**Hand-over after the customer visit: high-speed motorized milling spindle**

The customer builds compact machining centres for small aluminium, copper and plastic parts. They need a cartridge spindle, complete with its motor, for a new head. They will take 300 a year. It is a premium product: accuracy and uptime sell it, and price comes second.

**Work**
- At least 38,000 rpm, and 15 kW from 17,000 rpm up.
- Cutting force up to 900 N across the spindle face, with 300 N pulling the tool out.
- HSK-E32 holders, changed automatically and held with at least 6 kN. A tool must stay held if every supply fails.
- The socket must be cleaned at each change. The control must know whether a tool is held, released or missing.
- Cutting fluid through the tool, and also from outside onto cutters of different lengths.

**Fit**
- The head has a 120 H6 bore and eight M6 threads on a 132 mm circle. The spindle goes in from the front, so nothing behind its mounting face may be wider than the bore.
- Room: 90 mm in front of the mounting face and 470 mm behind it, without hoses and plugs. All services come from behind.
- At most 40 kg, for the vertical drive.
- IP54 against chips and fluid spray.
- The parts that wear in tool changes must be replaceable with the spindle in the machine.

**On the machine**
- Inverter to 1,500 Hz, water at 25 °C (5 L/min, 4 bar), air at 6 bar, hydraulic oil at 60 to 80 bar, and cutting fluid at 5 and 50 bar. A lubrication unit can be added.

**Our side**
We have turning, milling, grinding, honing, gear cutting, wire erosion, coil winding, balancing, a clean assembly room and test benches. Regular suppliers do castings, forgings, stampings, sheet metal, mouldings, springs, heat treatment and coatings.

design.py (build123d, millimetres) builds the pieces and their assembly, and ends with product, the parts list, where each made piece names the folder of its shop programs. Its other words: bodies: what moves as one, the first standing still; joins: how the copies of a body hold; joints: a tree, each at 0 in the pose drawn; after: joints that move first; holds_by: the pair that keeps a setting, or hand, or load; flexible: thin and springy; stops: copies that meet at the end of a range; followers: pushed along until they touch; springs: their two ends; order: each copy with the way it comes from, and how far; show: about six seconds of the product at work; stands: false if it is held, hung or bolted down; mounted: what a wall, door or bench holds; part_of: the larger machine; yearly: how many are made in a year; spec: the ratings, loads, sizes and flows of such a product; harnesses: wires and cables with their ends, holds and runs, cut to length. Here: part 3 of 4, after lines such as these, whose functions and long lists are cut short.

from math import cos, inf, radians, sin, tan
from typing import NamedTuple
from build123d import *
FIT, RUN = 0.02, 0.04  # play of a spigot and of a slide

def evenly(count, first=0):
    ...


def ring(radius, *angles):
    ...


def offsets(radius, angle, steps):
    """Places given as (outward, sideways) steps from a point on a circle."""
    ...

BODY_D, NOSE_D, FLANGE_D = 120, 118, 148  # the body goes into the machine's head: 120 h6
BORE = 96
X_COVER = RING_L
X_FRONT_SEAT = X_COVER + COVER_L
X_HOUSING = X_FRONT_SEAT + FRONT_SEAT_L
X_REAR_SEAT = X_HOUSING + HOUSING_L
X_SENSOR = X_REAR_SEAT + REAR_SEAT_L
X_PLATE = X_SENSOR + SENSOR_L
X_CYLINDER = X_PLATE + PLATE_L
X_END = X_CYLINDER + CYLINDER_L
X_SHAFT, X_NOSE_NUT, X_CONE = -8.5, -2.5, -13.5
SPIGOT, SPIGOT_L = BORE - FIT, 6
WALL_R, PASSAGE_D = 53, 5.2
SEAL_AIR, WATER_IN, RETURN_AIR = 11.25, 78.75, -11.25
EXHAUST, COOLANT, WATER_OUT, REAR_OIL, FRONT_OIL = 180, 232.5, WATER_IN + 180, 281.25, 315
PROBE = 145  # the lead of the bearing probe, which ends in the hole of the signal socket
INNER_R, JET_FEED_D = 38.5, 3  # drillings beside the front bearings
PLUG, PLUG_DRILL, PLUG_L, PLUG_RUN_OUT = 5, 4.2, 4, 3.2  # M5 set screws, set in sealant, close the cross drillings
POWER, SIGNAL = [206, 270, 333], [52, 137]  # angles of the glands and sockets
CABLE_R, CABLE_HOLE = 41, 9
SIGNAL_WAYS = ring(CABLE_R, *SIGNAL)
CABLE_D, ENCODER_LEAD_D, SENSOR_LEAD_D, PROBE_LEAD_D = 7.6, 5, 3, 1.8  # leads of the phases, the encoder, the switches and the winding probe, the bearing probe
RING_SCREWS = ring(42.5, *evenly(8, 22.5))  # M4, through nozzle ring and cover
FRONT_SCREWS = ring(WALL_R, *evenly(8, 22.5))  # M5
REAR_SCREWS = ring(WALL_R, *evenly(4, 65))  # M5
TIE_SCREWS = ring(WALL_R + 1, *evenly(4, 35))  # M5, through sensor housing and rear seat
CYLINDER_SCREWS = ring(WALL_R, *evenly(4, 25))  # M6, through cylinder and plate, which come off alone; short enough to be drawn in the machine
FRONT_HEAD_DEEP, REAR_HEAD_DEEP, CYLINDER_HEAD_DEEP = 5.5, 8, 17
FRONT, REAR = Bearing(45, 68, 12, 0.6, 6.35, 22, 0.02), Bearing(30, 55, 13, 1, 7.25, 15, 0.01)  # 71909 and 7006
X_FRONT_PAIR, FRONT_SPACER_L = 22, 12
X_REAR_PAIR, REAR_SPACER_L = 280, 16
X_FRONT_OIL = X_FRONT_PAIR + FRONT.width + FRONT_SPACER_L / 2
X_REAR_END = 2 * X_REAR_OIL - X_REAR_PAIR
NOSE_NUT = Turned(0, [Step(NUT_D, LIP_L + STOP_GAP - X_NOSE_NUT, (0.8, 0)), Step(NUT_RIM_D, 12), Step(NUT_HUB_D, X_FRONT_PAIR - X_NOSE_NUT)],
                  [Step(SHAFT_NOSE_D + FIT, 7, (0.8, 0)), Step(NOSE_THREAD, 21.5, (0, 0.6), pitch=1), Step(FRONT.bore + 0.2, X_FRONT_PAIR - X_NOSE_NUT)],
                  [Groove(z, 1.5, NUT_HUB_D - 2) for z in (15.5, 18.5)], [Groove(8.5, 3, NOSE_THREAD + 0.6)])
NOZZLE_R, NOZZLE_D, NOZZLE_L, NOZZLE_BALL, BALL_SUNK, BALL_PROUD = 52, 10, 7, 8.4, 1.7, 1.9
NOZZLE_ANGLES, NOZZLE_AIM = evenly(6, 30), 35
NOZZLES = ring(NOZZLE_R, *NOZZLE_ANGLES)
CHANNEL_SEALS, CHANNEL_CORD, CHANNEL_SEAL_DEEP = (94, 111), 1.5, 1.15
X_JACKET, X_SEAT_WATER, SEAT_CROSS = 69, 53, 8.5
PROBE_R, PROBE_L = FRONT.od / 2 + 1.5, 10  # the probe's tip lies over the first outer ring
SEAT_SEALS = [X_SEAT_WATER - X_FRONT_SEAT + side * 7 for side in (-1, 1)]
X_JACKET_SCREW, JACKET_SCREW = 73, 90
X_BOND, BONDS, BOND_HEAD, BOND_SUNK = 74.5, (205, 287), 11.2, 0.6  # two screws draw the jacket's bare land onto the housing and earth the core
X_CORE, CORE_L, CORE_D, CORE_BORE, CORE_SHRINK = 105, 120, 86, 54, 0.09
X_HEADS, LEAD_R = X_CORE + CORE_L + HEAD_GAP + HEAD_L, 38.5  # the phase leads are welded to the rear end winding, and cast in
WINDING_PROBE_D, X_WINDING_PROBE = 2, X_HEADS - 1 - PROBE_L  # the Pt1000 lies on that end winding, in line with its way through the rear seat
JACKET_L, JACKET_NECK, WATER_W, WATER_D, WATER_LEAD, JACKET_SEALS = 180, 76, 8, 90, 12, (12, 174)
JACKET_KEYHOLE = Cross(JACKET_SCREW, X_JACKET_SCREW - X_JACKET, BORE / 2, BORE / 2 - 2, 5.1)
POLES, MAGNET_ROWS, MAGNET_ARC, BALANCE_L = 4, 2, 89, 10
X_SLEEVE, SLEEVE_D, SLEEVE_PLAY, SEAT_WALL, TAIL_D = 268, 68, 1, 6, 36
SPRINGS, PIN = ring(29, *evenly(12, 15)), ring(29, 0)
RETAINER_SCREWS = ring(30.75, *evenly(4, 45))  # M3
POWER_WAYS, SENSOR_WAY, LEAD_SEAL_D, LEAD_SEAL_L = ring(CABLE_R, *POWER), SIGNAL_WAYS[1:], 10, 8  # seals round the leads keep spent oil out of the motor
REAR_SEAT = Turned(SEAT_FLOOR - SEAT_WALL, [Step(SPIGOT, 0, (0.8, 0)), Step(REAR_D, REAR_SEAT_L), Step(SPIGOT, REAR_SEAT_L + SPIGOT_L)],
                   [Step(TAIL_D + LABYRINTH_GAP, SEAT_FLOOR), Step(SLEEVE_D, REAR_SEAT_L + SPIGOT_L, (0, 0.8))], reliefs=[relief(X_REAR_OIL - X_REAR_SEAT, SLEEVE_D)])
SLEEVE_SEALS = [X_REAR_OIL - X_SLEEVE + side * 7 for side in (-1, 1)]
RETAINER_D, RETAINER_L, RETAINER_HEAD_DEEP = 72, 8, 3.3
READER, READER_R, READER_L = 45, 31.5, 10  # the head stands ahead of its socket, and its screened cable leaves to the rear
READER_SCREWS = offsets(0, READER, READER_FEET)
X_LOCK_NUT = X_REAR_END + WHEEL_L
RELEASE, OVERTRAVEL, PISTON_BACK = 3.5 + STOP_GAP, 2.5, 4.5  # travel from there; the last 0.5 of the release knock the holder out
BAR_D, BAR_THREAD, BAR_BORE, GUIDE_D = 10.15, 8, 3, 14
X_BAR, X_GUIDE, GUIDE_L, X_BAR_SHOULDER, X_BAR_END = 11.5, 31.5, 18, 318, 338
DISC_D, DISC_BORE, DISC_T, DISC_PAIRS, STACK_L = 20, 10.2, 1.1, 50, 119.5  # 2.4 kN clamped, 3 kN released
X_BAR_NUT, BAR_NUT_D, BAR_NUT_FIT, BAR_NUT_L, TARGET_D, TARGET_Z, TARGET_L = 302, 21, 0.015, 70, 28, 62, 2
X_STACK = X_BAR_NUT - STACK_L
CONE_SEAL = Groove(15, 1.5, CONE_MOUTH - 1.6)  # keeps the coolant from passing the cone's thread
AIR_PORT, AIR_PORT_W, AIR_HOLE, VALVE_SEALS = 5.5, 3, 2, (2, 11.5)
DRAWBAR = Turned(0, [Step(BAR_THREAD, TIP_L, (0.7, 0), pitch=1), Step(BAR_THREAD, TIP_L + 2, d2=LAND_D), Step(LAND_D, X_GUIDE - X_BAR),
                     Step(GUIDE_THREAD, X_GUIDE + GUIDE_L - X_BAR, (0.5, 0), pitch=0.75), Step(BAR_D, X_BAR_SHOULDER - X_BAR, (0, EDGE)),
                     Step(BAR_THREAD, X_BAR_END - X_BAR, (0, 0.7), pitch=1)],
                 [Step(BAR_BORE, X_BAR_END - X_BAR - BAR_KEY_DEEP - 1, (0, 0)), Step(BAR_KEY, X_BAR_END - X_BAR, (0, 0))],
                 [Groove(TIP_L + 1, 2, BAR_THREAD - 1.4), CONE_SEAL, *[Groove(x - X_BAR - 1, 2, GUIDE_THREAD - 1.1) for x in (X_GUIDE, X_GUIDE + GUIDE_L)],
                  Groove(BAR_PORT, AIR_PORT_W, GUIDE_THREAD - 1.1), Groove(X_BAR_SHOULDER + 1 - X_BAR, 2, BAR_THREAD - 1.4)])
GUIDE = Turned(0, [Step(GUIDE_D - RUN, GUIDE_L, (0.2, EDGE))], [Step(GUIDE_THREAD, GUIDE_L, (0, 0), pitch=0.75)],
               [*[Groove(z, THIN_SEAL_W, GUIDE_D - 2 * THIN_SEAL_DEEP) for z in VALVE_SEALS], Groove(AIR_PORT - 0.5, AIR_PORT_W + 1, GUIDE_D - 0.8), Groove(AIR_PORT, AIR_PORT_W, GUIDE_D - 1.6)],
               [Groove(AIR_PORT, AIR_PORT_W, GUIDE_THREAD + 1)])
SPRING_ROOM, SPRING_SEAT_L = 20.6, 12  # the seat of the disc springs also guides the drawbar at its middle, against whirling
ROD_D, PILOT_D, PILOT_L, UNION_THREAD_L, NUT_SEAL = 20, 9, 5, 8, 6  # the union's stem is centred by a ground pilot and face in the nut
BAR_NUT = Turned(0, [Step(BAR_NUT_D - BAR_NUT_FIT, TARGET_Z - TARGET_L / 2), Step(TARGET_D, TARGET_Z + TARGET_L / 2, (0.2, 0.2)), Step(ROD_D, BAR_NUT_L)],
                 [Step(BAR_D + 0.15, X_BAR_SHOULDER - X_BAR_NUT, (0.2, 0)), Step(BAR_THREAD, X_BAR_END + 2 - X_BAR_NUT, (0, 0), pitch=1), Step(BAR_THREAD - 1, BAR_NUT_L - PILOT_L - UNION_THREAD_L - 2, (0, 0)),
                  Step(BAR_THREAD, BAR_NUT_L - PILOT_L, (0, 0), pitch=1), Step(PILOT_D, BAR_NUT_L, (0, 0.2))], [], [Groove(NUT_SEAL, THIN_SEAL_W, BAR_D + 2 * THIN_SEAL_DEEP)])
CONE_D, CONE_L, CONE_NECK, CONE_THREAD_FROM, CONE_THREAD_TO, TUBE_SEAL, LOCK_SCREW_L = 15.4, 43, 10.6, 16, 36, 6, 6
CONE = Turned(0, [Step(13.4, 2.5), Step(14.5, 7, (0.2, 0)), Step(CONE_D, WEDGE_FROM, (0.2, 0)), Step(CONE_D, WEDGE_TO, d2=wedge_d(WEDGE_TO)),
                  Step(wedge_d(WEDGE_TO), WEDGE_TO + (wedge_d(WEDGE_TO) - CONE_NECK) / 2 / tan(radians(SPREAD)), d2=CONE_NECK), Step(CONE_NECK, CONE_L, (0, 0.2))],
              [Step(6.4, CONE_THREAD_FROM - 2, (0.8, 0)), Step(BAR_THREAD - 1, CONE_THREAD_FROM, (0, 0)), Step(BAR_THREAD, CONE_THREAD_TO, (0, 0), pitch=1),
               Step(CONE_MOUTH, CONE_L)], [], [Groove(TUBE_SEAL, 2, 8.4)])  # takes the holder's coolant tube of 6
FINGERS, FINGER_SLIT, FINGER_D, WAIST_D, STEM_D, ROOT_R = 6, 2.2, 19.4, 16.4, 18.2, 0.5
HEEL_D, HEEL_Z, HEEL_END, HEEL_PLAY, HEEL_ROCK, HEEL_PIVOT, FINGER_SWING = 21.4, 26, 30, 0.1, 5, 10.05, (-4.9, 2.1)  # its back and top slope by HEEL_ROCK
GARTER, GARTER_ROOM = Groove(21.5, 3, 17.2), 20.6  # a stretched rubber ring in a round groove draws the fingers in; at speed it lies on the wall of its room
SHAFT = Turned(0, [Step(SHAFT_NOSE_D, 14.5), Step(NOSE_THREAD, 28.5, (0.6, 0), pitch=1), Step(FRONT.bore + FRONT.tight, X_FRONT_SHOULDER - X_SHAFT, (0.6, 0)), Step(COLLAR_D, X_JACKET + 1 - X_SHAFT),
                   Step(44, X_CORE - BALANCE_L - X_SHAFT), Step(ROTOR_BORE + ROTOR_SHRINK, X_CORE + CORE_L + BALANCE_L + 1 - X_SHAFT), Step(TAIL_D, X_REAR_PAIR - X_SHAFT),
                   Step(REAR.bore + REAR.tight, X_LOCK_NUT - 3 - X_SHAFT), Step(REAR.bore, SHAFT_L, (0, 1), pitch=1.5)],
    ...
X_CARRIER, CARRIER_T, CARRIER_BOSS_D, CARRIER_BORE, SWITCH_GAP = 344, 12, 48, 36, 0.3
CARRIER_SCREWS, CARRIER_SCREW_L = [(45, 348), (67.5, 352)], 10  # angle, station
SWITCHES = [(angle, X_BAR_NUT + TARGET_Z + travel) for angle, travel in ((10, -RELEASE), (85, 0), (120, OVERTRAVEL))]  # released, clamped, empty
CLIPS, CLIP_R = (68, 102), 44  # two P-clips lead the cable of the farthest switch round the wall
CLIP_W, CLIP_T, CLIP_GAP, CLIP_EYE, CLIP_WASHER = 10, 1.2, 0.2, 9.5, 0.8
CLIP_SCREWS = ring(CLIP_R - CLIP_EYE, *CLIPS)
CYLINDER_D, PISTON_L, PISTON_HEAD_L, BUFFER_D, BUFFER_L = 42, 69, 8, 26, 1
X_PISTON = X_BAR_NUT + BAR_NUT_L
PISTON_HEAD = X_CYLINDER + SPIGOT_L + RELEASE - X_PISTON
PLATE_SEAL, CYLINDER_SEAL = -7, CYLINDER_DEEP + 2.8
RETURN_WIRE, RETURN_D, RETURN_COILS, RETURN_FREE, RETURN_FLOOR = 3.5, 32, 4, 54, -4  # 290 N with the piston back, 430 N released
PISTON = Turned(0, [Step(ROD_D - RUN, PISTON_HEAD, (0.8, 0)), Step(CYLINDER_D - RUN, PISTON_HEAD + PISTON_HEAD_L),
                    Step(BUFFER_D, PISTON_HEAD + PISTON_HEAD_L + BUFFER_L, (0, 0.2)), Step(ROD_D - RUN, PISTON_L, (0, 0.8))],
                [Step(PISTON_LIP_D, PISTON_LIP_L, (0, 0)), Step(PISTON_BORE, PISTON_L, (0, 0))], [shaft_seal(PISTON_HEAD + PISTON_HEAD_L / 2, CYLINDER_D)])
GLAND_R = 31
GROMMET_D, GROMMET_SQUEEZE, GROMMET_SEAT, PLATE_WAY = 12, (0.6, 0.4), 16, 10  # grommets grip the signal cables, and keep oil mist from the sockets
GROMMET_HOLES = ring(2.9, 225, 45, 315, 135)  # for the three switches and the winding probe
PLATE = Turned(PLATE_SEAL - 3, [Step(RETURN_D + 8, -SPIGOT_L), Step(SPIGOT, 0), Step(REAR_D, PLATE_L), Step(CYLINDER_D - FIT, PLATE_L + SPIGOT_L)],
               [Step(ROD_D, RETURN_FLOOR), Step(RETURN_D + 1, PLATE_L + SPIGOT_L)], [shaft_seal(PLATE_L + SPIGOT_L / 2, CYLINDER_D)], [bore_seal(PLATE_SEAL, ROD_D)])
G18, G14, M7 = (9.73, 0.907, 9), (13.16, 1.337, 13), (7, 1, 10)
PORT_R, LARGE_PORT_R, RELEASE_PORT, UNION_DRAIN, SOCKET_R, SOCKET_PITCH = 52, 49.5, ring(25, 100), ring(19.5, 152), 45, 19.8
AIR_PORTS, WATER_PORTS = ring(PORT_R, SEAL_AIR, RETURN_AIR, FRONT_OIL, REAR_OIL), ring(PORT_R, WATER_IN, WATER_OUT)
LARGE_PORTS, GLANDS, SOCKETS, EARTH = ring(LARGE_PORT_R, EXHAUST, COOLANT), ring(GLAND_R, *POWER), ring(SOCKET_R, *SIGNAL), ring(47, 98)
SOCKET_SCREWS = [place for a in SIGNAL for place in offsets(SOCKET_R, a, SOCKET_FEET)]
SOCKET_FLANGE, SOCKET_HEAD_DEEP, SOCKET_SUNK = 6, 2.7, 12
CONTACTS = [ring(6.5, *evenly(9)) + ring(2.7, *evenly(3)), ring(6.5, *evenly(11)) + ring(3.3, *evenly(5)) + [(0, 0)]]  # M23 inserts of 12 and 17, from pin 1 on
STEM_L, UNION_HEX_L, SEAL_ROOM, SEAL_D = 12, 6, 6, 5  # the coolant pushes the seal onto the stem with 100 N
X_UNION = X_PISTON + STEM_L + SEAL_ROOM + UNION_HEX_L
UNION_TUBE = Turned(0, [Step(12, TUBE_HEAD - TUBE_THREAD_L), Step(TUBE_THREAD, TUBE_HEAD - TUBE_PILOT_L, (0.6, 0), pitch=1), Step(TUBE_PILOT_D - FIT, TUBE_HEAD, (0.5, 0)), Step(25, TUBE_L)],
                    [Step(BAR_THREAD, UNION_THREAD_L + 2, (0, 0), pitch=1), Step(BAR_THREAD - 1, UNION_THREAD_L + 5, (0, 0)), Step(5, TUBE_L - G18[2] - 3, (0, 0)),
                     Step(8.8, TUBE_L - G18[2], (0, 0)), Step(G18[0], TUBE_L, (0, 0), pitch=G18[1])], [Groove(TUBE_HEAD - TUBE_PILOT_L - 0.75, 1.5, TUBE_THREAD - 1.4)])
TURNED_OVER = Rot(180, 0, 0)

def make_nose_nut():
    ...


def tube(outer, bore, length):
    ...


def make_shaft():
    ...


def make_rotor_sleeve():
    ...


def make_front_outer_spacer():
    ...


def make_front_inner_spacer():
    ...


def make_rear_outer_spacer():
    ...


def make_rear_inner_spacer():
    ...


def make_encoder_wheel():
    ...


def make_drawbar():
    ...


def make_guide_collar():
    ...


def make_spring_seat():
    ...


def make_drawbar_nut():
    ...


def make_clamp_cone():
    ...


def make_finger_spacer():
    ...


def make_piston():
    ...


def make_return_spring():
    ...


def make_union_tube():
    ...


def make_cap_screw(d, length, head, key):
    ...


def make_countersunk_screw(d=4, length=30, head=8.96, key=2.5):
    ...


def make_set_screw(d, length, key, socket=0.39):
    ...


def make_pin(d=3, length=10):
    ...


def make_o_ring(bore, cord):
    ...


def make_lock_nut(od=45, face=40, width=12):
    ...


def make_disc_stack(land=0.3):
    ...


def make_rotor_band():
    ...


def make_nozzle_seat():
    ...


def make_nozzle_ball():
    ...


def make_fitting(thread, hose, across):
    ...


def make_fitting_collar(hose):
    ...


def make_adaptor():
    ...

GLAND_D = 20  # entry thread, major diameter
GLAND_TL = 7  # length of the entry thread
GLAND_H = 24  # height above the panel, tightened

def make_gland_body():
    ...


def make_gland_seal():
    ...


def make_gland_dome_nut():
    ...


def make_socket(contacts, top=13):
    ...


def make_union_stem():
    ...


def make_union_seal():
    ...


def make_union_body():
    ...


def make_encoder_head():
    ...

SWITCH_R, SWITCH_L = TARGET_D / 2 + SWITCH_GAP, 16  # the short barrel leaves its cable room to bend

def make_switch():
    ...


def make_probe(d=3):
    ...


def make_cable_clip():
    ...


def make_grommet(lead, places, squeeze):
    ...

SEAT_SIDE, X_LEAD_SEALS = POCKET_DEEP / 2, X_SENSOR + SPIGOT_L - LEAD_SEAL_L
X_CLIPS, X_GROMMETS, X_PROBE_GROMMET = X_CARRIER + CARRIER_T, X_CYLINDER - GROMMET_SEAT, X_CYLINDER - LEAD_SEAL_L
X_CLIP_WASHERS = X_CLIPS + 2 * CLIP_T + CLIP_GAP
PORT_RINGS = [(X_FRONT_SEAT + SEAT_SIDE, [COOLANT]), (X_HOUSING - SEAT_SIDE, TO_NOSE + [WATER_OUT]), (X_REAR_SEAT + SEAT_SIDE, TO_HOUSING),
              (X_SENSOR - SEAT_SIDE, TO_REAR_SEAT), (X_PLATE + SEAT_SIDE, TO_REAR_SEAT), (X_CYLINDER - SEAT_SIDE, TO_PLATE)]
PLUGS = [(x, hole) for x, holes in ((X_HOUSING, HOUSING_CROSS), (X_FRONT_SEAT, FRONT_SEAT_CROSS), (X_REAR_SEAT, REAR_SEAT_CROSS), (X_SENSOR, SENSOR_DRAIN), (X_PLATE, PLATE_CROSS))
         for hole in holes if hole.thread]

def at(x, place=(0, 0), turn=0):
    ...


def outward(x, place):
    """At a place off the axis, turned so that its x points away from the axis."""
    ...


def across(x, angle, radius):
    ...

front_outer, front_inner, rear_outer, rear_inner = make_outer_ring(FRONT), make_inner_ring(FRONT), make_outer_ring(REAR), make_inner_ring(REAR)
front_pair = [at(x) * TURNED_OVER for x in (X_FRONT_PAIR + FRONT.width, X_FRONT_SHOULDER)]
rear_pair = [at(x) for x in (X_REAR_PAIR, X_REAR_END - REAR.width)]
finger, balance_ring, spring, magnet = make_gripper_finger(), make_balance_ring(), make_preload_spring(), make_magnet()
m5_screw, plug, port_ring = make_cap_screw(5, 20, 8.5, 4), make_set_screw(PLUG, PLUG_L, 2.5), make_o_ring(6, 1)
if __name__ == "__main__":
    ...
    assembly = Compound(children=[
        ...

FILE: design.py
        at(X_PISTON) * make_piston(),  # Piston-1
        at(X_PLATE + RETURN_FLOOR) * make_return_spring(),  # Return spring-1
        at(X_SHAFT) * make_shaft(),  # Shaft-1
        at(X_NOSE_NUT) * make_nose_nut(),  # Nose nut-1
        at(X_CORE) * make_rotor_sleeve(),  # Rotor sleeve-1
        *[at(X_CORE + row * CORE_L / MAGNET_ROWS, turn=a) * magnet for row in range(MAGNET_ROWS) for a in evenly(POLES)],  # Magnet
        at(X_CORE) * make_rotor_band(),  # Rotor band-1
        at(X_CORE - BALANCE_L) * balance_ring,  # Balance ring-1
        at(X_CORE + CORE_L + BALANCE_L) * TURNED_OVER * balance_ring,  # Balance ring-2
        *[place * front_outer for place in front_pair],  # Front bearing outer ring
        *[place * front_inner for place in front_pair],  # Front bearing inner ring
        *[place * rear_outer for place in rear_pair],  # Rear bearing outer ring
        *[place * rear_inner for place in rear_pair],  # Rear bearing inner ring
        at(X_FRONT_PAIR + FRONT.width, turn=FRONT_OIL) * make_front_outer_spacer(),  # Front outer spacer-1
        at(X_FRONT_PAIR + FRONT.width) * make_front_inner_spacer(),  # Front inner spacer-1
        at(X_REAR_PAIR + REAR.width, turn=REAR_OIL) * make_rear_outer_spacer(),  # Rear outer spacer-1
        at(X_REAR_PAIR + REAR.width) * make_rear_inner_spacer(),  # Rear inner spacer-1
        at(X_REAR_END) * make_encoder_wheel(),  # Encoder wheel-1
        at(X_LOCK_NUT) * make_lock_nut(),  # Lock nut-1
        at(X_BAR) * make_drawbar(),  # Drawbar-1
        at(X_GUIDE) * make_guide_collar(),  # Guide collar-1
        at(X_STACK - SPRING_SEAT_L) * make_spring_seat(),  # Spring seat-1
        at(X_STACK) * make_disc_stack(),  # Disc spring stack-1
        at(X_BAR_NUT) * make_drawbar_nut(),  # Drawbar nut-1
        at(X_CONE) * make_clamp_cone(),  # Clamp cone-1
        at(X_BAR - LOCK_SCREW_L) * TURNED_OVER * make_set_screw(BAR_THREAD, LOCK_SCREW_L, 4, 1),  # Cone lock screw-1
        *[at(X_SHAFT, turn=a) * finger for a in evenly(FINGERS)],  # Gripper finger
        at(X_SHAFT) * make_finger_spacer(),  # Finger spacer-1
        at(X_SHAFT + GARTER.z) * make_o_ring(GARTER.d, 1.5),  # Garter ring-1
        *[at(X_GUIDE + z) * make_o_ring(11, 1.5) for z in VALVE_SEALS],  # Valve seal
        at(X_BAR_NUT + NUT_SEAL) * make_o_ring(10, 1.5),  # Nut seal-1
        at(X_BAR + CONE_SEAL.z) * make_o_ring(6.5, 1),  # Cone seal-1
        at(X_CONE + TUBE_SEAL) * make_o_ring(5.5, 1.5),  # Tube seal-1
        *[at(0, p) * make_nozzle_seat() for p in NOZZLES],  # Nozzle seat
        *[at(0, p) * make_nozzle_ball() for p in NOZZLES],  # Nozzle ball
        *[at(0, p) * TURNED_OVER * make_countersunk_screw() for p in RING_SCREWS],  # Ring screw
        *[at(X_FRONT_SEAT + FRONT_HEAD_DEEP, p) * TURNED_OVER * m5_screw for p in FRONT_SCREWS],  # Seat screw
        *[at(X_SENSOR - REAR_HEAD_DEEP, p) * m5_screw for p in REAR_SCREWS],  # Seat screw
        *[at(X_PLATE - REAR_HEAD_DEEP, p) * make_cap_screw(5, 100, 8.5, 4) for p in TIE_SCREWS],  # Tie screw
        *[at(X_END - CYLINDER_HEAD_DEEP, p) * make_cap_screw(6, 60, 10, 5) for p in CYLINDER_SCREWS],  # Cylinder screw
        *[at(X_REAR_END + RETAINER_L - RETAINER_HEAD_DEEP, p) * make_cap_screw(3, 8, 5.5, 2.5) for p in RETAINER_SCREWS],  # Retainer screw
        at(X_REAR_SEAT + REAR_SEAT.start, *PIN) * make_pin(),  # Sleeve pin-1
        across(X_JACKET_SCREW, JACKET_SCREW, JACKET_KEYHOLE.inner - 0.4 + 12) * make_set_screw(5, 12, 2.5),  # Jacket screw-1
        *[across(X_BOND, a, BODY_D / 2 - BOND_SUNK) * make_countersunk_screw(5, 20, BOND_HEAD, 3) for a in BONDS],  # Bonding screw
        *[across(x, a, (BORE - RUN) / 2 + CARRIER_SCREW_L) * make_set_screw(3, CARRIER_SCREW_L, 1.5) for a, x in CARRIER_SCREWS],  # Carrier screw
        *[across(x + h.z, h.angle, h.outer - h.thread_depth + PLUG_L + PLUG_RUN_OUT) * plug for x, h in PLUGS],  # Plug
        *[at(x, p) * port_ring for x, angles in PORT_RINGS for p in ring(WALL_R, *angles)],  # Port seal
        *[at(X_FRONT_SEAT + SEAT_SIDE, p) * make_o_ring(4, 1) for p in ring(INNER_R, SEAL_AIR, FRONT_OIL)],  # Small port seal
        *[at(x, p) * tube(LEAD_SEAL_D + 0.4, CABLE_D, LEAD_SEAL_L) for x in (X_LEAD_SEALS, X_CARRIER) for p in POWER_WAYS],  # Lead seal
        at(X_LEAD_SEALS, *SENSOR_WAY) * tube(PASSAGE_D + 0.8, SENSOR_LEAD_D, LEAD_SEAL_L),  # Sensor lead seal-1
        at(X_GROMMETS, SIGNAL_WAYS[0]) * make_grommet(ENCODER_LEAD_D, [(0, 0)], GROMMET_SQUEEZE[0]),  # Encoder grommet-1
        outward(X_GROMMETS, SIGNAL_WAYS[1]) * make_grommet(SENSOR_LEAD_D, GROMMET_HOLES, GROMMET_SQUEEZE[1]),  # Signal grommet-1
        at(X_PROBE_GROMMET, *ring(WALL_R, PROBE)) * tube(PASSAGE_D + 0.8, PROBE_LEAD_D, LEAD_SEAL_L),  # Probe grommet-1
        *[at(X_CLIPS, *ring(CLIP_R, a), a + 180) * make_cable_clip() for a in CLIPS],  # Cable clip
        *[at(X_CLIP_WASHERS, p) * tube(9, 4.3, CLIP_WASHER) for p in CLIP_SCREWS],  # Clip washer
        *[at(X_CLIP_WASHERS + CLIP_WASHER, p) * make_cap_screw(4, 10, 7, 3) for p in CLIP_SCREWS],  # Clip screw
        at(X_COVER + CHANNEL_SEAL_DEEP / 2) * make_o_ring(CHANNEL_SEALS[0], CHANNEL_CORD),  # Inner channel seal-1
        at(X_COVER + CHANNEL_SEAL_DEEP / 2) * make_o_ring(CHANNEL_SEALS[1], CHANNEL_CORD),  # Outer channel seal-1
        *[at(X_JACKET + z) * make_o_ring(BORE - 4, 2) for z in JACKET_SEALS],  # Water seal
        *[at(X_FRONT_SEAT + z) * make_o_ring(BORE - 4, 2) for z in SEAT_SEALS],  # Water seal
        *[at(X_SLEEVE + z) * make_o_ring(SLEEVE_D - 4, 2) for z in SLEEVE_SEALS],  # Sleeve seal
        *[at(x + shape.grooves[0].z) * make_o_ring(CYLINDER_D - 4, 2) for x, shape in ((X_PLATE, PLATE), (X_PISTON, PISTON))],  # Cylinder seal
        *[at(x) * make_o_ring(ROD_D, 2) for x in (X_PLATE + PLATE_SEAL, X_CYLINDER + CYLINDER_SEAL)],  # Rod seal
        at(X_REAR_END + RETAINER_L, turn=READER) * make_encoder_head(),  # Encoder head-1
        *[at(X_REAR_END + RETAINER_L + READER_L, p) * make_cap_screw(3, 14, 5.5, 2.5) for p in READER_SCREWS],  # Encoder screw
        *[across(x, a, SWITCH_R) * make_switch() for a, x in SWITCHES],  # Proximity switch
        across(X_FRONT_SEAT + SEAT_CROSS, PROBE, PROBE_R) * make_probe(),  # Bearing probe-1
        at(X_WINDING_PROBE, *SENSOR_WAY) * make_probe(WINDING_PROBE_D),  # Winding probe-1
        at(X_UNION) * make_union_tube(),  # Union tube-1
        at(X_UNION) * make_union_body(),  # Union body-1
        at(X_PISTON + STEM_L) * make_union_seal(),  # Union seal-1
        at(X_PISTON) * make_union_stem(),  # Union stem-1
        outward(X_END, *UNION_DRAIN) * make_fitting(M7, 6, 12),  # Drain fitting-1
        at(X_END, *UNION_DRAIN) * make_fitting_collar(6),  # Drain fitting collar-1
        *[outward(X_END, p) * make_fitting(G18, 6, 13) for p in AIR_PORTS],  # Air fitting
        *[at(X_END, p) * make_fitting_collar(6) for p in AIR_PORTS],  # Air fitting collar
        *[outward(X_END, p) * make_fitting(G18, 8, 14) for p in WATER_PORTS],  # Water fitting
        *[at(X_END, p) * make_fitting_collar(8) for p in WATER_PORTS],  # Water fitting collar
        *[outward(X_END, p) * make_fitting(G14, 8, 16) for p in LARGE_PORTS],  # Large fitting
        *[at(X_END, p) * make_fitting_collar(8) for p in LARGE_PORTS],  # Large fitting collar
        outward(X_END, *RELEASE_PORT) * make_adaptor(),  # Oil adaptor-1
        *[outward(X_END, p) * make_gland_body() for p in GLANDS],  # Cable gland
        *[outward(X_END, p) * make_gland_dome_nut() for p in GLANDS],  # Gland nut
        *[at(X_END, p) * make_gland_seal() for p in GLANDS],  # Gland seal
        outward(X_END, SOCKETS[0]) * make_socket(CONTACTS[0]),  # Encoder socket-1
        outward(X_END, SOCKETS[1]) * make_socket(CONTACTS[1]),  # Signal socket-1
        *[at(X_END + SOCKET_FLANGE - SOCKET_HEAD_DEEP, p) * make_cap_screw(2.5, 8, 4.5, 2) for p in SOCKET_SCREWS],  # Socket screw
        at(X_END, *EARTH) * tube(14.8, 8.1, 2),  # Earth washer-1
        at(X_END + 2, *EARTH) * make_cap_screw(8, 12, 13, 6),  # Earth screw-1
    ])

AXIS, FROM_FRONT, FROM_REAR = [1, 0, 0], [-1, 0, 0], [1, 0, 0]


def point(x, angle=0, radius=0):
    return [round(v, 3) for v in across(x, angle, radius).position]


def away(angle, length=1):
    """The way from the axis outward at an angle."""
    return [0, -length * sin(radians(angle)), length * cos(radians(angle))]


def copies(name, last, first=1):
    return [f"{name}-{n}" for n in range(first, last + 1)]


def made(name, material, finish, shape=None):
    """A made piece; of a turned shape its threads are listed."""
    threads = [{"male": male, "d": s.d, "pitch": s.pitch, "from": [0, 0, before.to if before else shape.start], "to": [0, 0, s.to]}
               for male, steps in ((True, shape.outside), (False, shape.inside)) for before, s in zip([None, *steps], steps) if s.pitch] if shape else []
    return {name: {"folder": name.lower().replace(" ", "_"), "material": material, "finish": finish} | ({"threads": threads} if threads else {})}


def bought(name, what, material=None, finish=None, grams=None, *threads):
    """A bought piece; each thread is (male, d, pitch, from z, to z)."""
    listed = [{"male": male, "d": d, "pitch": pitch, "from": [0, 0, a], "to": [0, 0, b]} for male, d, pitch, a, b in threads]
    return {name: {k: v for k, v in {"bought": what, "material": material, "finish": finish, "grams": grams, "threads": listed}.items() if v}}


def o_ring(name, size):
    return bought(name, f"ORING {size}", "rubber FKM", "black rubber")


def fitting(name, size, thread, grams):
    what = f"push-in fitting {size} mm tube, straight, long hexagon, 10 bar"
    return bought(name, what, "brass", "nickel", grams, (True, *thread[:2], 0, -6)) | bought(f"{name} collar", what, "pom", "dark grey plastic", 0.4)


def bearing(name, what, rpm, outer_grams, inner_grams):
    what = f"angular contact bearing {what}, 15 deg, P4, hybrid, oil-air {rpm} rpm"
    return bought(f"{name} outer ring", what, "bearing steel 100Cr6", "ground steel", outer_grams) | bought(f"{name} inner ring", what, "bearing steel 100Cr6", "ground steel", inner_grams)


def put(*names, way=FROM_REAR, travel=60):
    return {"put": list(names), "from": way, "travel": travel}


def wound(*names, how="opened"):
    return {"put": list(names), "in_place": how}


def plugs(station):
    return [put(f"Plug-{n}", way=away(hole.angle), travel=20) for n, (x, hole) in enumerate(PLUGS, 1) if x == station]


def port_seals(joint, way):
    before = sum(len(angles) for _, angles in PORT_RINGS[:joint])
    return put(*copies("Port seal", before + len(PORT_RINGS[joint][1]), before + 1), way=way)


def pair(name, n):
    return f"{name} bearing outer ring-{n}", f"{name} bearing inner ring-{n}"


# Wiring. Each lead is fast to its part, the rear sections are threaded over the free ends, and the sockets are soldered on last. No lead crosses a joint.
# The machine's earth lead goes under the earth screw; cylinder screws, tie screws, housing, bonding screws and jacket lead on to the core
X_PLATE_WAYS, X_STRIP, X_SOCKETS = X_PLATE - SPIGOT_L, X_CYLINDER + 4, X_END - SOCKET_SUNK
COIL_R, COIL_FROM, COIL_LEAD, COIL_ARC = 7.5, X_STRIP + 5, 12, 540  # the slack that lets a socket be soldered outside its hole lies coiled under it
COILS = dict(zip(["Pt100", "clamped", "Pt1000", "released", "empty"], evenly(5, 20)), encoder=225)  # the angle at which each coil begins

WAYS = dict(zip(["released", "clamped", "empty", "Pt1000"], offsets(CABLE_R, SIGNAL[1], GROMMET_HOLES)), encoder=SIGNAL_WAYS[0])
SIDES = ["Encoder", "Signal"]
# Cores as net, pin of the socket, colour, amps; a screen goes on as a sleeved drain wire
ENCODER_CORES = [("+5V", 12, "red", 0.1), ("0V", 10, "blue", 0.1), ("+5V sense", 2, "violet", 0.001), ("0V sense", 11, "orange", 0.001), ("A+", 5, "white", 0.01), ("A-", 6, "brown", 0.01),
                 ("B+", 8, "pink", 0.01), ("B-", 1, "grey", 0.01), ("R+", 3, "green", 0.01), ("R-", 4, "yellow", 0.01), ("encoder screen", 9, "black", 0)]
PT1000_CORES = [("Pt1000+", 10, "red", 0.001), ("Pt1000-", 11, "white", 0.001), ("Pt1000 screen", 12, "black", 0)]
PT100_CORES = [("Pt100 I+", 13, "red", 0.001), ("Pt100 U+", 14, "red", 0.001), ("Pt100 U-", 15, "white", 0.001), ("Pt100 I-", 16, "white", 0.001)]


def spot(x, place):
    return [round(v, 3) for v in at(x, place).position]


def gripped(seal, x, place, length=LEAD_SEAL_L):
    return {"by": seal, "at": spot(x + length / 2, place), "along": AXIS, "after": seal}


def solder_cups(side, cores):
    contacts = offsets(SOCKET_R, SIGNAL[side], CONTACTS[side])
    pins = {str(pin): spot(X_SOCKETS, contacts[pin - 1]) for _, pin, _, _ in cores}
    middle = [round(sum(values) / len(pins), 3) for values in zip(*pins.values())]
    return {"on": f"{SIDES[side]} socket-1", "by": "solder", "at": middle, "out": FROM_FRONT, "pins": pins, "fitted_in_place": True}


def to_socket(end, size, cores):
    return [[net, f"{end}.{k}", f"socket.{pin}", f"{size} {colour}", amps] for k, (net, pin, colour, amps) in enumerate(cores, 1)]


def coil(name, side):
    return [spot(COIL_FROM + COIL_LEAD * a / 360, *offsets(SOCKET_R, SIGNAL[side], ring(COIL_R, COILS[name] + a))) for a in range(0, COIL_ARC + 1, 45)]


def phase_lead(n, phase, angle):
    """From the star winding through a gland. The 5 m beyond it, to the inverter with its fuses and cut-out, are left off"""
    way = POWER_WAYS[n - 1]
    return {"name": f"Phase {phase}", "after": "Winding-1",
            "ends": {"winding": {"on": "Winding-1", "by": "weld", "at": point(X_HEADS - 1, angle, LEAD_R), "out": AXIS},
                     "inverter": {"by": "open", "at": point(X_END + GLAND_H + 2, angle, GLAND_R), "out": FROM_FRONT}},
            "holds": {"seal": gripped(f"Lead seal-{n}", X_LEAD_SEALS, way), "carrier": gripped(f"Lead seal-{n + len(POWER)}", X_CARRIER, way),
                      "gland": gripped(f"Gland seal-{n}", X_END, GLANDS[n - 1], GLAND_H)},
            "runs": [["winding", 65.2, point(X_SLEEVE, angle, CABLE_R), "seal", 36, "carrier", 122.4, *[point(x, angle, GLAND_R) for x in (X_PLATE, X_CYLINDER)], "gland", 14, "inverter"]],
            "wires": [[phase, f"winding.{phase}", f"inverter.{phase}", "16 mm2 silicone 600 V orange", 67]]}


def sensor_cable(name, copy, start, out, kind, d, cores, run, holds=(), side=1):
    """A jacketed lead along its run to the grommet in the plate. Behind that it is stripped, and its cores go on to the socket."""
    return {"name": f"{name.capitalize()} lead", "after": copy,
            "ends": {"sensor": {"on": copy, "by": "lead", "at": start, "out": out}, "strip": {"by": "strip", "at": spot(X_STRIP, WAYS[name]), "along": AXIS}, "socket": solder_cups(side, cores)},
            "holds": dict(holds, grommet=gripped(f"{SIDES[side]} grommet-1", X_GROMMETS, WAYS[name])),
            "runs": [["sensor", *run, "grommet", 16, "strip"], {"via": ["strip", 86, *coil(name, side), "socket"], "dressed": True}],
            "cables": [{"kind": kind, "d": d, "from": "sensor", "to": "strip", "cores": [[net, str(k), str(k), colour, amps] for k, (net, _, colour, amps) in enumerate(cores, 1)]}],
            "wires": to_socket("strip", "0.08 mm2", cores)}


def switch_cable(n, state, pin, run, holds=()):
    angle, x = SWITCHES[n - 1]
    cores = [("+24V", pin, "brown", 0.1), ("0V", pin + 1, "blue", 0.01), (state, pin + 2, "black", 0.1)]
    return sensor_cable(state, f"Proximity switch-{n}", point(x, angle, SWITCH_R + SWITCH_L), away(angle), "3x0.08 PUR cable", SENSOR_LEAD_D, cores, [*run, spot(X_PLATE_WAYS, WAYS[state])], holds)


CLIP_HOLDS = {f"clip {n}": {"by": f"Cable clip-{n}", "at": point(X_CLIPS + CLIP_T + SENSOR_LEAD_D / 2, a, CLIP_R), "along": away(a + 90), "after": f"Cable clip-{n}"} for n, a in enumerate(CLIPS, 1)}
HARNESSES = [
    *[phase_lead(n, phase, angle) for n, (phase, angle) in enumerate(zip("UVW", POWER), 1)],
    sensor_cable("encoder", "Encoder head-1", point(X_REAR_END + RETAINER_L + READER_L, READER, READER_R), AXIS, "10x0.08 screened PUR cable", ENCODER_LEAD_D, ENCODER_CORES,
                 [57.8], side=0),  # its S-bend follows the floating sleeve
    switch_cable(1, "released", 1, [55, point(X_CLIPS + 4, 15, 38.5), point(X_CLIPS + 4, 32, CLIP_R), "clip 1", 26.2, "clip 2", 53, point(X_CLIPS + 7, 124, CABLE_R)], CLIP_HOLDS),
    switch_cable(2, "clamped", 7, [75, point(X_CLIPS + 8, 90, 38.5), point(X_CLIPS + 8, 107, CLIP_R), point(X_CLIPS + 10, 128, CLIP_R)]),
    switch_cable(3, "empty", 4, [42, point(X_CLIPS + 13, 122, 38.5), point(X_CLIPS + 19, 129, 43)]),
    sensor_cable("Pt1000", "Winding probe-1", spot(X_WINDING_PROBE + PROBE_L, *SENSOR_WAY), AXIS, "2x0.08 screened PTFE cable", SENSOR_LEAD_D, PT1000_CORES,
                 [66, "seal", 84.3], {"seal": gripped("Sensor lead seal-1", X_LEAD_SEALS, *SENSOR_WAY)}),
    {"name": "Pt100 lead", "after": "Bearing probe-1",  # it lies in a drilling of its own; silicone keeps it off the edge and the plug where it turns in
     "ends": {"sensor": {"on": "Bearing probe-1", "by": "lead", "at": point(X_FRONT_SEAT + SEAT_CROSS, PROBE, PROBE_R + PROBE_L), "out": away(PROBE)}, "socket": solder_cups(1, PT100_CORES)},
     "holds": {"elbow": {"by": "glue", "on": "Front seat-1", "at": point(X_HOUSING - 1, PROBE + 1.5, WALL_R), "along": AXIS},
               "grommet": gripped("Probe grommet-1", X_PROBE_GROMMET, *ring(WALL_R, PROBE))},
     "runs": [{"via": ["sensor", 11, "elbow", 370.5, "grommet"], "cover": "twisted"},
              {"via": ["grommet", 91, point(X_CYLINDER + 2, PROBE, WALL_R), *coil("Pt100", 1)[1:], "socket"], "dressed": True}],
     "wires": to_socket("sensor", "AWG28 PTFE", PT100_CORES)},
]

ALLOY, BEARING_STEEL, CASE_STEEL, NITRIDING_STEEL = "alloy steel 42CrMo4", "bearing steel 100Cr6", "case-hardening steel 16MnCr5", "nitriding steel 31CrMoV9"
UNION, NOZZLE = "bearingless rotary union M8 x 1, ceramic faces, 50 bar, 42000 rpm", "press-in ball coolant nozzle 10 x 7"
GLAND = "brass gland M20 x 1.5 with a reducing seal, for a lead of 5 to 9 mm, IP68"
FINGER_NAMES = [f"finger {n}" for n in range(1, FINGERS + 1)]

product = {
    "name": "High-speed motorized milling spindle", "yearly": 300, "part_of": "machining centre", "stands": False, "mounted": ["Housing-1"],
    "pieces": {  # the polished sections wear bright electroless nickel; the fingers' coat is titanium nitride
        **made("Housing", ALLOY, "polished steel"), **made("Nozzle ring", "steel C45", "dark grey steel"), **made("Front cover", ALLOY, "polished steel"),
        **made("Front seat", ALLOY, "polished steel"), **made("Rear seat", ALLOY, "polished steel"), **made("Sensor housing", ALLOY, "polished steel"),
        **made("Cylinder plate", ALLOY, "polished steel"), **made("Cylinder", ALLOY, "polished steel"), **made("Piston", CASE_STEEL, "ground steel"),
        **made("Jacket", "aluminium 6061-T6", "anodised aluminium"), **made("Stator core", "electrical steel NO20", "grey steel"), **made("Winding", "copper winding", "copper"),
        **made("Sleeve", CASE_STEEL, "ground steel"), **made("Preload spring", "spring steel", "steel"), **made("Retainer", ALLOY, "steel"),
        **made("Switch carrier", "aluminium 6061-T6", "aluminium"), **made("Shaft", NITRIDING_STEEL, "ground steel", SHAFT), **made("Potting", "cast epoxy", "black plastic"),
        **made("Nose nut", ALLOY, "ground steel", NOSE_NUT), **made("Rotor sleeve", ALLOY, "ground steel"), **made("Return spring", "spring steel", "steel"),
        **made("Balance ring", "titanium grade 5", "titanium"), **made("Encoder wheel", "steel C45", "steel"),
        **made("Front outer spacer", BEARING_STEEL, "ground steel"), **made("Front inner spacer", BEARING_STEEL, "ground steel"),
        **made("Rear outer spacer", BEARING_STEEL, "ground steel"), **made("Rear inner spacer", BEARING_STEEL, "ground steel"),
        **made("Drawbar", ALLOY, "ground steel", DRAWBAR), **made("Guide collar", "bronze CuAl10", "bronze", GUIDE), **made("Drawbar nut", NITRIDING_STEEL, "ground steel", BAR_NUT),
        **made("Spring seat", CASE_STEEL, "ground steel"), **made("Clamp cone", CASE_STEEL, "ground steel", CONE), **made("Gripper finger", "tool steel H13", "#c9992e pvd"),
        **made("Finger spacer", ALLOY, "steel"), **made("Union tube", "stainless steel 303", "stainless steel", UNION_TUBE),
        **bearing("Front bearing", "71909, 45 x 68 x 12", 46000, 55, 60), **bearing("Rear bearing", "7006, 30 x 55 x 13", 56000, 50, 48),
        **bought("Lock nut", "precision lock nut M30 x 1.5, 45 x 12, radial screws", ALLOY, "blackened steel", 78, (False, REAR.bore, 1.5, 0, 12)),
        **bought("Disc spring stack", f"disc spring DIN 2093 A, 20 x 10.2 x 1.1, {2 * DISC_PAIRS} in nested pairs, 3040 N", "spring steel 51CrV4", "phosphated, dark grey", 201),
        **bought("Magnet", "arc magnet NdFeB N38UH, 50 x 43 x 60", "magnet NdFeB", "nickel", 57),
        **bought("Rotor band", "filament-wound carbon-fibre rotor sleeve, ground, bore 49.89, wall 1.5, 120 long, 180 C", "carbon fibre", "black plastic", 46),
        **bought("Cone lock screw", "hollow lock screw M8 x 1 x 6", ALLOY, "blackened steel", 1.6, (True, BAR_THREAD, 1, 0, -LOCK_SCREW_L)),
        **bought("Nozzle seat", NOZZLE, "brass", "brass", 2.5), **bought("Nozzle ball", NOZZLE, "stainless steel 304", "stainless steel", 2),
        **bought("Ring screw", "ISO10642 M4x30", finish="dark grey steel"), **bought("Seat screw", "ISO4762 M5x20"),
        **bought("Tie screw", "long socket cap screw M5 x 100, class 12.9", ALLOY, "blackened steel", 17, (True, 5, 0.8, -78, -100)),
        **bought("Cylinder screw", "ISO4762 M6x60"),
        **bought("Retainer screw", "ISO4762 M3x8"), **bought("Encoder screw", "ISO4762 M3x14"), **bought("Socket screw", "ISO4762 M2.5x8", finish="stainless steel"),
        **bought("Earth screw", "ISO4762 M8x12", finish="stainless steel"), **bought("Earth washer", "spring lock washer M8, DIN 127 B, 8.1 x 14.8 x 2", "zinc steel", "zinc steel", 1.6), **bought("Sleeve pin", "ISO2338 3x10"),
        **bought("Jacket screw", "ISO4026 M5x12"), **bought("Bonding screw", "ISO10642 M5x20", finish="stainless steel"),
        **bought("Carrier screw", "ISO4026 M3x10", finish="stainless steel"), **bought("Plug", "ISO4026 M5x4", "stainless steel 304", "stainless steel"),
        **o_ring("Port seal", "6x1"), **o_ring("Small port seal", "4x1"), **o_ring("Inner channel seal", "94x1.5"), **o_ring("Outer channel seal", "111x1.5"),
        **o_ring("Water seal", "92x2"), **o_ring("Sleeve seal", "64x2"), **o_ring("Cylinder seal", "38x2"), **o_ring("Rod seal", "20x2"), **o_ring("Valve seal", "11x1.5"), **o_ring("Nut seal", "10x1.5"),
        **bought("Lead seal", "single-wire seal for a lead of 7.6 in a hole of 10", "rubber FKM", "black rubber", 0.6),
        **bought("Sensor lead seal", "single-wire seal for a lead of 3 in a hole of 5.2", "rubber FKM", "black rubber", 0.3),
        **bought("Encoder grommet", "sealing insert for a cable of 5 in a hole of 12", "rubber FKM", "black rubber", 1.5),
        **bought("Signal grommet", "multiple sealing insert for 4 cables of 3 in a hole of 12", "rubber FKM", "black rubber", 1.4),
        **bought("Probe grommet", "single-wire seal for a lead of 1.8 in a hole of 5.2", "rubber FKM", "black rubber", 0.3),
        "Cable clip": {"bought": "nylon P-clip 3 mm, 10 wide, M4, black", "material": "pa6", "finish": "black plastic", "grams": 0.5, "flexible": True},
        **bought("Clip washer", "ISO7089 M4", finish="stainless steel"), **bought("Clip screw", "ISO4762 M4x10", finish="stainless steel"),
        **o_ring("Tube seal", "5.5x1.5"), **o_ring("Cone seal", "6.5x1"), **bought("Garter ring", "O-ring, bore 14, cord 1.5, drawn stretched", "rubber FKM", "black rubber", 0.1),
        **bought("Encoder head", "gear-tooth encoder head with reference track, module 0.4, 1 Vpp, 5 V, axial cable outlet", "zinc", "zinc", 12),
        **bought("Proximity switch", "inductive sensor M5 x 0.5, 16 long, flush, 0.8 mm, PNP 24 V, with lock nut and PUR cable", "stainless steel 303", "stainless steel", 4, (True, 5, 0.5, 0, SWITCH_L)),
        **bought("Bearing probe", "temperature probe Pt100, 3 x 10, four PTFE wires", "stainless steel 304", "stainless steel", 0.5),
        **bought("Winding probe", "temperature probe Pt1000 for windings, in a ceramic sleeve 2 x 10, with screened cable", "alumina ceramic", "white ceramic", 0.1),
        **bought("Union body", f"stator of a {UNION}", "stainless steel 303", "stainless steel", 5, (True, BAR_THREAD, 1, 0, UNION_THREAD_L)),
        **bought("Union seal", f"stator of a {UNION}", "stainless steel 303", "stainless steel", 2),
        **bought("Union stem", f"rotor of a {UNION}", "stainless steel 303", "stainless steel", 12, (True, BAR_THREAD, 1, 0.5 - PILOT_L, -PILOT_L - UNION_THREAD_L)),
        **fitting("Air fitting", "G1/8, 6", G18, 18), **fitting("Water fitting", "G1/8, 8", G18, 16), **fitting("Large fitting", "G1/4, 8", G14, 32), **fitting("Drain fitting", "M7 x 1, 6", M7, 12),
        **bought("Oil adaptor", "hydraulic adaptor G1/8 to M12 x 1.5, 315 bar", "steel C45", "zinc steel", 16, (True, *G18[:2], 0, -8)),
        **bought("Cable gland", GLAND, "brass", "nickel", 27.6, (True, GLAND_D, 1.5, 0, -GLAND_TL)),
        **bought("Gland nut", GLAND, "brass", "nickel", 18), **bought("Gland seal", GLAND, "rubber", "black rubber", 3),
        **bought("Encoder socket", "M23 flange socket, 12 removable pins with solder cups, with gasket, IP67", "brass", "nickel", 35),
        **bought("Signal socket", "M23 flange socket, 17 removable pins with solder cups, with gasket, IP67", "brass", "nickel", 35),
    },
    "bodies": {
        "frame": ["Housing-1"],
        "shaft": ["Shaft-1", "Nose nut-1", "Rotor sleeve-1", "Rotor band-1", *copies("Magnet", POLES * MAGNET_ROWS), *copies("Balance ring", 2), *copies("Front bearing inner ring", 2),
                  *copies("Rear bearing inner ring", 2), "Front inner spacer-1", "Rear inner spacer-1", "Encoder wheel-1", "Lock nut-1", "Spring seat-1", "Disc spring stack-1", "Garter ring-1", "Finger spacer-1"],
        "drawbar": ["Drawbar-1", "Guide collar-1", "Drawbar nut-1", "Clamp cone-1", "Cone lock screw-1", "Tube seal-1", "Cone seal-1", "Union stem-1", "Nut seal-1", *copies("Valve seal", 2)],
        "piston": ["Piston-1", "Cylinder seal-2"], "union seal": ["Union seal-1"],
        **{name: [f"Gripper finger-{n}"] for n, name in enumerate(FINGER_NAMES, 1)},
        **{f"nozzle {n}": [f"Nozzle ball-{n}"] for n in range(1, len(NOZZLES) + 1)},
    },
    "joins": [
        ["Stator core-1", "Jacket-1", "press"], ["Sleeve pin-1", "Rear seat-1", "press"],  # core, rotor sleeve and rings are shrunk on
        *[["Potting-1", name, "glue"] for name in ("Winding-1", "Stator core-1", "Jacket-1")], ["Winding-1", "Stator core-1", "glue"], ["Bearing probe-1", "Front seat-1", "glue"],
        ["Winding probe-1", "Winding-1", "glue"], ["Winding probe-1", "Potting-1", "glue"], *[[f"{name} grommet-1", "Cylinder plate-1", "press"] for name in (*SIDES, "Probe")],
        *[[name, "Shaft-1", "press"] for name in ["Finger spacer-1", "Rotor sleeve-1", *copies("Balance ring", 2), *copies("Front bearing inner ring", 2), *copies("Rear bearing inner ring", 2)]],
        *[[name, other, "glue"] for name in copies("Magnet", POLES * MAGNET_ROWS) for other in ("Rotor sleeve-1", "Rotor band-1")],
        ["Nose nut-1", "Shaft-1", "glue"], ["Guide collar-1", "Drawbar-1", "glue"],  # screwed, with thread locker, which all screws get too
        *[[name, "Nozzle ring-1", "press"] for name in copies("Nozzle seat", len(NOZZLES))],
    ],
    "joints": [
        {"name": "piston", "type": "slide", "on": "frame", "moves": "piston", "at": point(X_CYLINDER), "axis": AXIS, "range": [-RELEASE, PISTON_BACK], "holds_by": "load"},
        {"name": "spindle", "type": "hinge", "on": "frame", "moves": "shaft", "at": point(X_FRONT_OIL), "axis": AXIS, "after": {"piston": PISTON_BACK}},  # it also moves forward by STOP_GAP in a tool change
        {"name": "drawbar", "type": "slide", "on": "shaft", "moves": "drawbar", "at": point(X_BAR_NUT), "axis": AXIS, "range": [-RELEASE, OVERTRAVEL]},
        {"name": "union seal", "type": "slide", "on": "frame", "moves": "union seal", "at": point(X_UNION), "axis": AXIS, "range": [-RELEASE, OVERTRAVEL]},
        *[{"name": name, "type": "hinge", "on": "shaft", "moves": name, "at": point(X_SHAFT + HEEL_Z, a, HEEL_PIVOT), "axis": away(a - 90), "range": list(FINGER_SWING)}
          for name, a in zip(FINGER_NAMES, evenly(FINGERS))],  # they have no pins, but rock on their heels
        *[{"name": f"nozzle {n}", "type": "ball", "on": "frame", "moves": f"nozzle {n}", "at": point(BALL_SUNK, a, NOZZLE_R), "axis": AXIS, "range": [-NOZZLE_AIM, NOZZLE_AIM],
           "holds_by": [f"Nozzle seat-{n}", f"Nozzle ball-{n}"]} for n, a in enumerate(NOZZLE_ANGLES, 1)],
    ],
    "stops": [{"joint": "piston", "at": -RELEASE, "between": ["Piston-1", "Cylinder plate-1"]}, {"joint": "piston", "at": PISTON_BACK, "between": ["Piston-1", "Cylinder-1"]},
              {"joint": "drawbar", "at": OVERTRAVEL, "between": ["Guide collar-1", "Shaft-1"]}],
    "followers": [{"joint": "drawbar", "between": ["Drawbar nut-1", "Piston-1"], "toward": 1}, {"joint": "union seal", "between": ["Union seal-1", "Union stem-1"], "toward": -1},
                  *[{"joint": name, "between": [f"Gripper finger-{n}", "Clamp cone-1"], "toward": -1} for n, name in enumerate(FINGER_NAMES, 1)]],
    "springs": [{"copy": "Disc spring stack-1", "from": ["shaft", point(X_STACK)], "to": ["drawbar", point(X_BAR_NUT)]},
                {"copy": "Return spring-1", "from": ["frame", point(X_PLATE + RETURN_FLOOR)], "to": ["piston", point(X_PISTON + PISTON_HEAD)]}],
    "harnesses": HARNESSES,
    "order": [
        put("Housing-1"), *plugs(X_HOUSING),
        {"group": "stator", "steps": [put("Stator core-1"), wound("Winding-1", how="wound"), put("Winding probe-1", way=away(SIGNAL[1]), travel=20),
                                      put("Jacket-1", way=FROM_FRONT, travel=200), wound("Potting-1", how="poured"), wound(*copies("Water seal", 2))]},
        put("@stator", travel=250), *[put(f"Bonding screw-{n}", way=away(a), travel=30) for n, a in enumerate(BONDS, 1)], put("Jacket screw-1", way=away(JACKET_SCREW), travel=20),
        {"group": "front seat", "steps": [put("Front seat-1"), put("Bearing probe-1", way=away(PROBE), travel=30), *plugs(X_FRONT_SEAT), wound(*copies("Water seal", 4, 3)), port_seals(1, FROM_REAR)]},
        {"group": "drawbar", "steps": [put("Drawbar-1"), put("Guide collar-1", way=FROM_FRONT), wound("Cone seal-1", *copies("Valve seal", 2))]},
        {"group": "drawbar nut", "steps": [put("Drawbar nut-1"), wound("Nut seal-1")]},
        {"group": "shaft", "steps": [
            put("Shaft-1"), put("Balance ring-1", travel=270), put("Rotor sleeve-1", travel=260), put("Balance ring-2", travel=140),
            *[put(name, way=away(45 + 90 * n), travel=20) for n, name in enumerate(copies("Magnet", POLES * MAGNET_ROWS))], put("Rotor band-1", travel=260), put("Finger spacer-1", way=FROM_FRONT),
            put("@drawbar", way=FROM_FRONT, travel=400), put("Spring seat-1", travel=190), put("Disc spring stack-1", travel=180), put("@drawbar nut"), put("@front seat", way=FROM_FRONT, travel=90),
            put(*pair("Front", 2), way=FROM_FRONT, travel=80), put("Front inner spacer-1", way=FROM_FRONT), put("Front outer spacer-1", way=FROM_FRONT), put(*pair("Front", 1), way=FROM_FRONT)]},
        put("@shaft", way=FROM_FRONT, travel=400), put(*copies("Seat screw", 8), way=FROM_FRONT), port_seals(0, FROM_FRONT), put(*copies("Small port seal", 2), way=FROM_FRONT),
        put("Front cover-1", way=FROM_FRONT), put("Nose nut-1", way=FROM_FRONT), put("Inner channel seal-1", "Outer channel seal-1", way=FROM_FRONT),
        {"group": "nozzle ring", "steps": [put("Nozzle ring-1"), *[put(f"Nozzle seat-{n}", f"Nozzle ball-{n}", way=FROM_FRONT) for n in range(1, len(NOZZLES) + 1)]]},
        put("@nozzle ring", way=FROM_FRONT), put(*copies("Ring screw", 8), way=FROM_FRONT),
        {"group": "sleeve", "steps": [put("Sleeve-1"), wound(*copies("Sleeve seal", 2)), put(*copies("Preload spring", len(SPRINGS)), way=FROM_FRONT)]},
        {"group": "rear seat", "steps": [put("Rear seat-1"), *plugs(X_REAR_SEAT), put("Sleeve pin-1", way=FROM_FRONT), port_seals(2, FROM_FRONT)]},
        put("@rear seat", travel=130), put(*copies("Seat screw", 12, 9)), put(*copies("Lead seal", 3), "Sensor lead seal-1"), put("@sleeve", travel=130),
        put(*pair("Rear", 1), travel=120), put("Rear inner spacer-1", travel=100), put("Rear outer spacer-1", travel=100), put(*pair("Rear", 2), travel=90),
        put("Retainer-1", travel=70), put(*copies("Retainer screw", 4)), put("Encoder wheel-1", travel=70), put("Lock nut-1"), put("Encoder head-1"), put(*copies("Encoder screw", 2)),
        port_seals(3, FROM_REAR), {"group": "sensor housing", "steps": [put("Sensor housing-1"), *plugs(X_SENSOR)]}, put("@sensor housing", travel=90), put(*copies("Tie screw", 4), travel=110),
        {"group": "switches", "steps": [put("Switch carrier-1"), *[put(f"Proximity switch-{n}", way=away(a), travel=30) for n, (a, _) in enumerate(SWITCHES, 1)],
                                        *[put(*copies(name, len(CLIPS))) for name in ("Cable clip", "Clip washer", "Clip screw")]]},
        put("@switches"), *[put(f"Carrier screw-{n}", way=away(a), travel=20) for n, (a, _) in enumerate(CARRIER_SCREWS, 1)], put(*copies("Lead seal", 6, 4)),
        {"group": "plate", "steps": [put("Cylinder plate-1"), *plugs(X_PLATE), wound("Rod seal-1", "Cylinder seal-1"), port_seals(4, FROM_FRONT), port_seals(5, FROM_REAR)]},
        {"group": "piston", "steps": [put("Piston-1"), wound("Cylinder seal-2")]}, {"group": "cylinder", "steps": [put("Cylinder-1"), wound("Rod seal-2")]},
        put("Union stem-1"), put("@plate"), put("Encoder grommet-1", "Signal grommet-1", "Probe grommet-1"),
        put("Return spring-1"), put("@piston"), put("@cylinder"), put(*copies("Cylinder screw", 4), travel=80),
        *[put(f"Cable gland-{n}", f"Gland seal-{n}", f"Gland nut-{n}") for n in range(1, len(GLANDS) + 1)],
        {"group": "union", "steps": [put("Union tube-1"), put("Union body-1", "Union seal-1", way=FROM_FRONT)]}, put("@union", travel=100),
        put("Oil adaptor-1"), put("Earth washer-1"), put("Earth screw-1"), put("Encoder socket-1", "Signal socket-1"), put(*copies("Socket screw", 8)),
        *[put(f"{name}-{n}", f"{name} collar-{n}") for name, count in (("Drain fitting", 1), ("Large fitting", 2), ("Water fitting", 2), ("Air fitting", 4)) for n in range(1, count + 1)],
        *[{"put": [f"Gripper finger-{n}"], "path": [away(a, -1.3), [-40, 0, 0]]} for n, a in enumerate(evenly(FINGERS), 1)], wound("Garter ring-1"),  # they go in as a bundle in their ring
        {"group": "cone", "steps": [put("Clamp cone-1"), put("Cone lock screw-1"), wound("Tube seal-1")]}, put("@cone", way=FROM_FRONT),
    ],
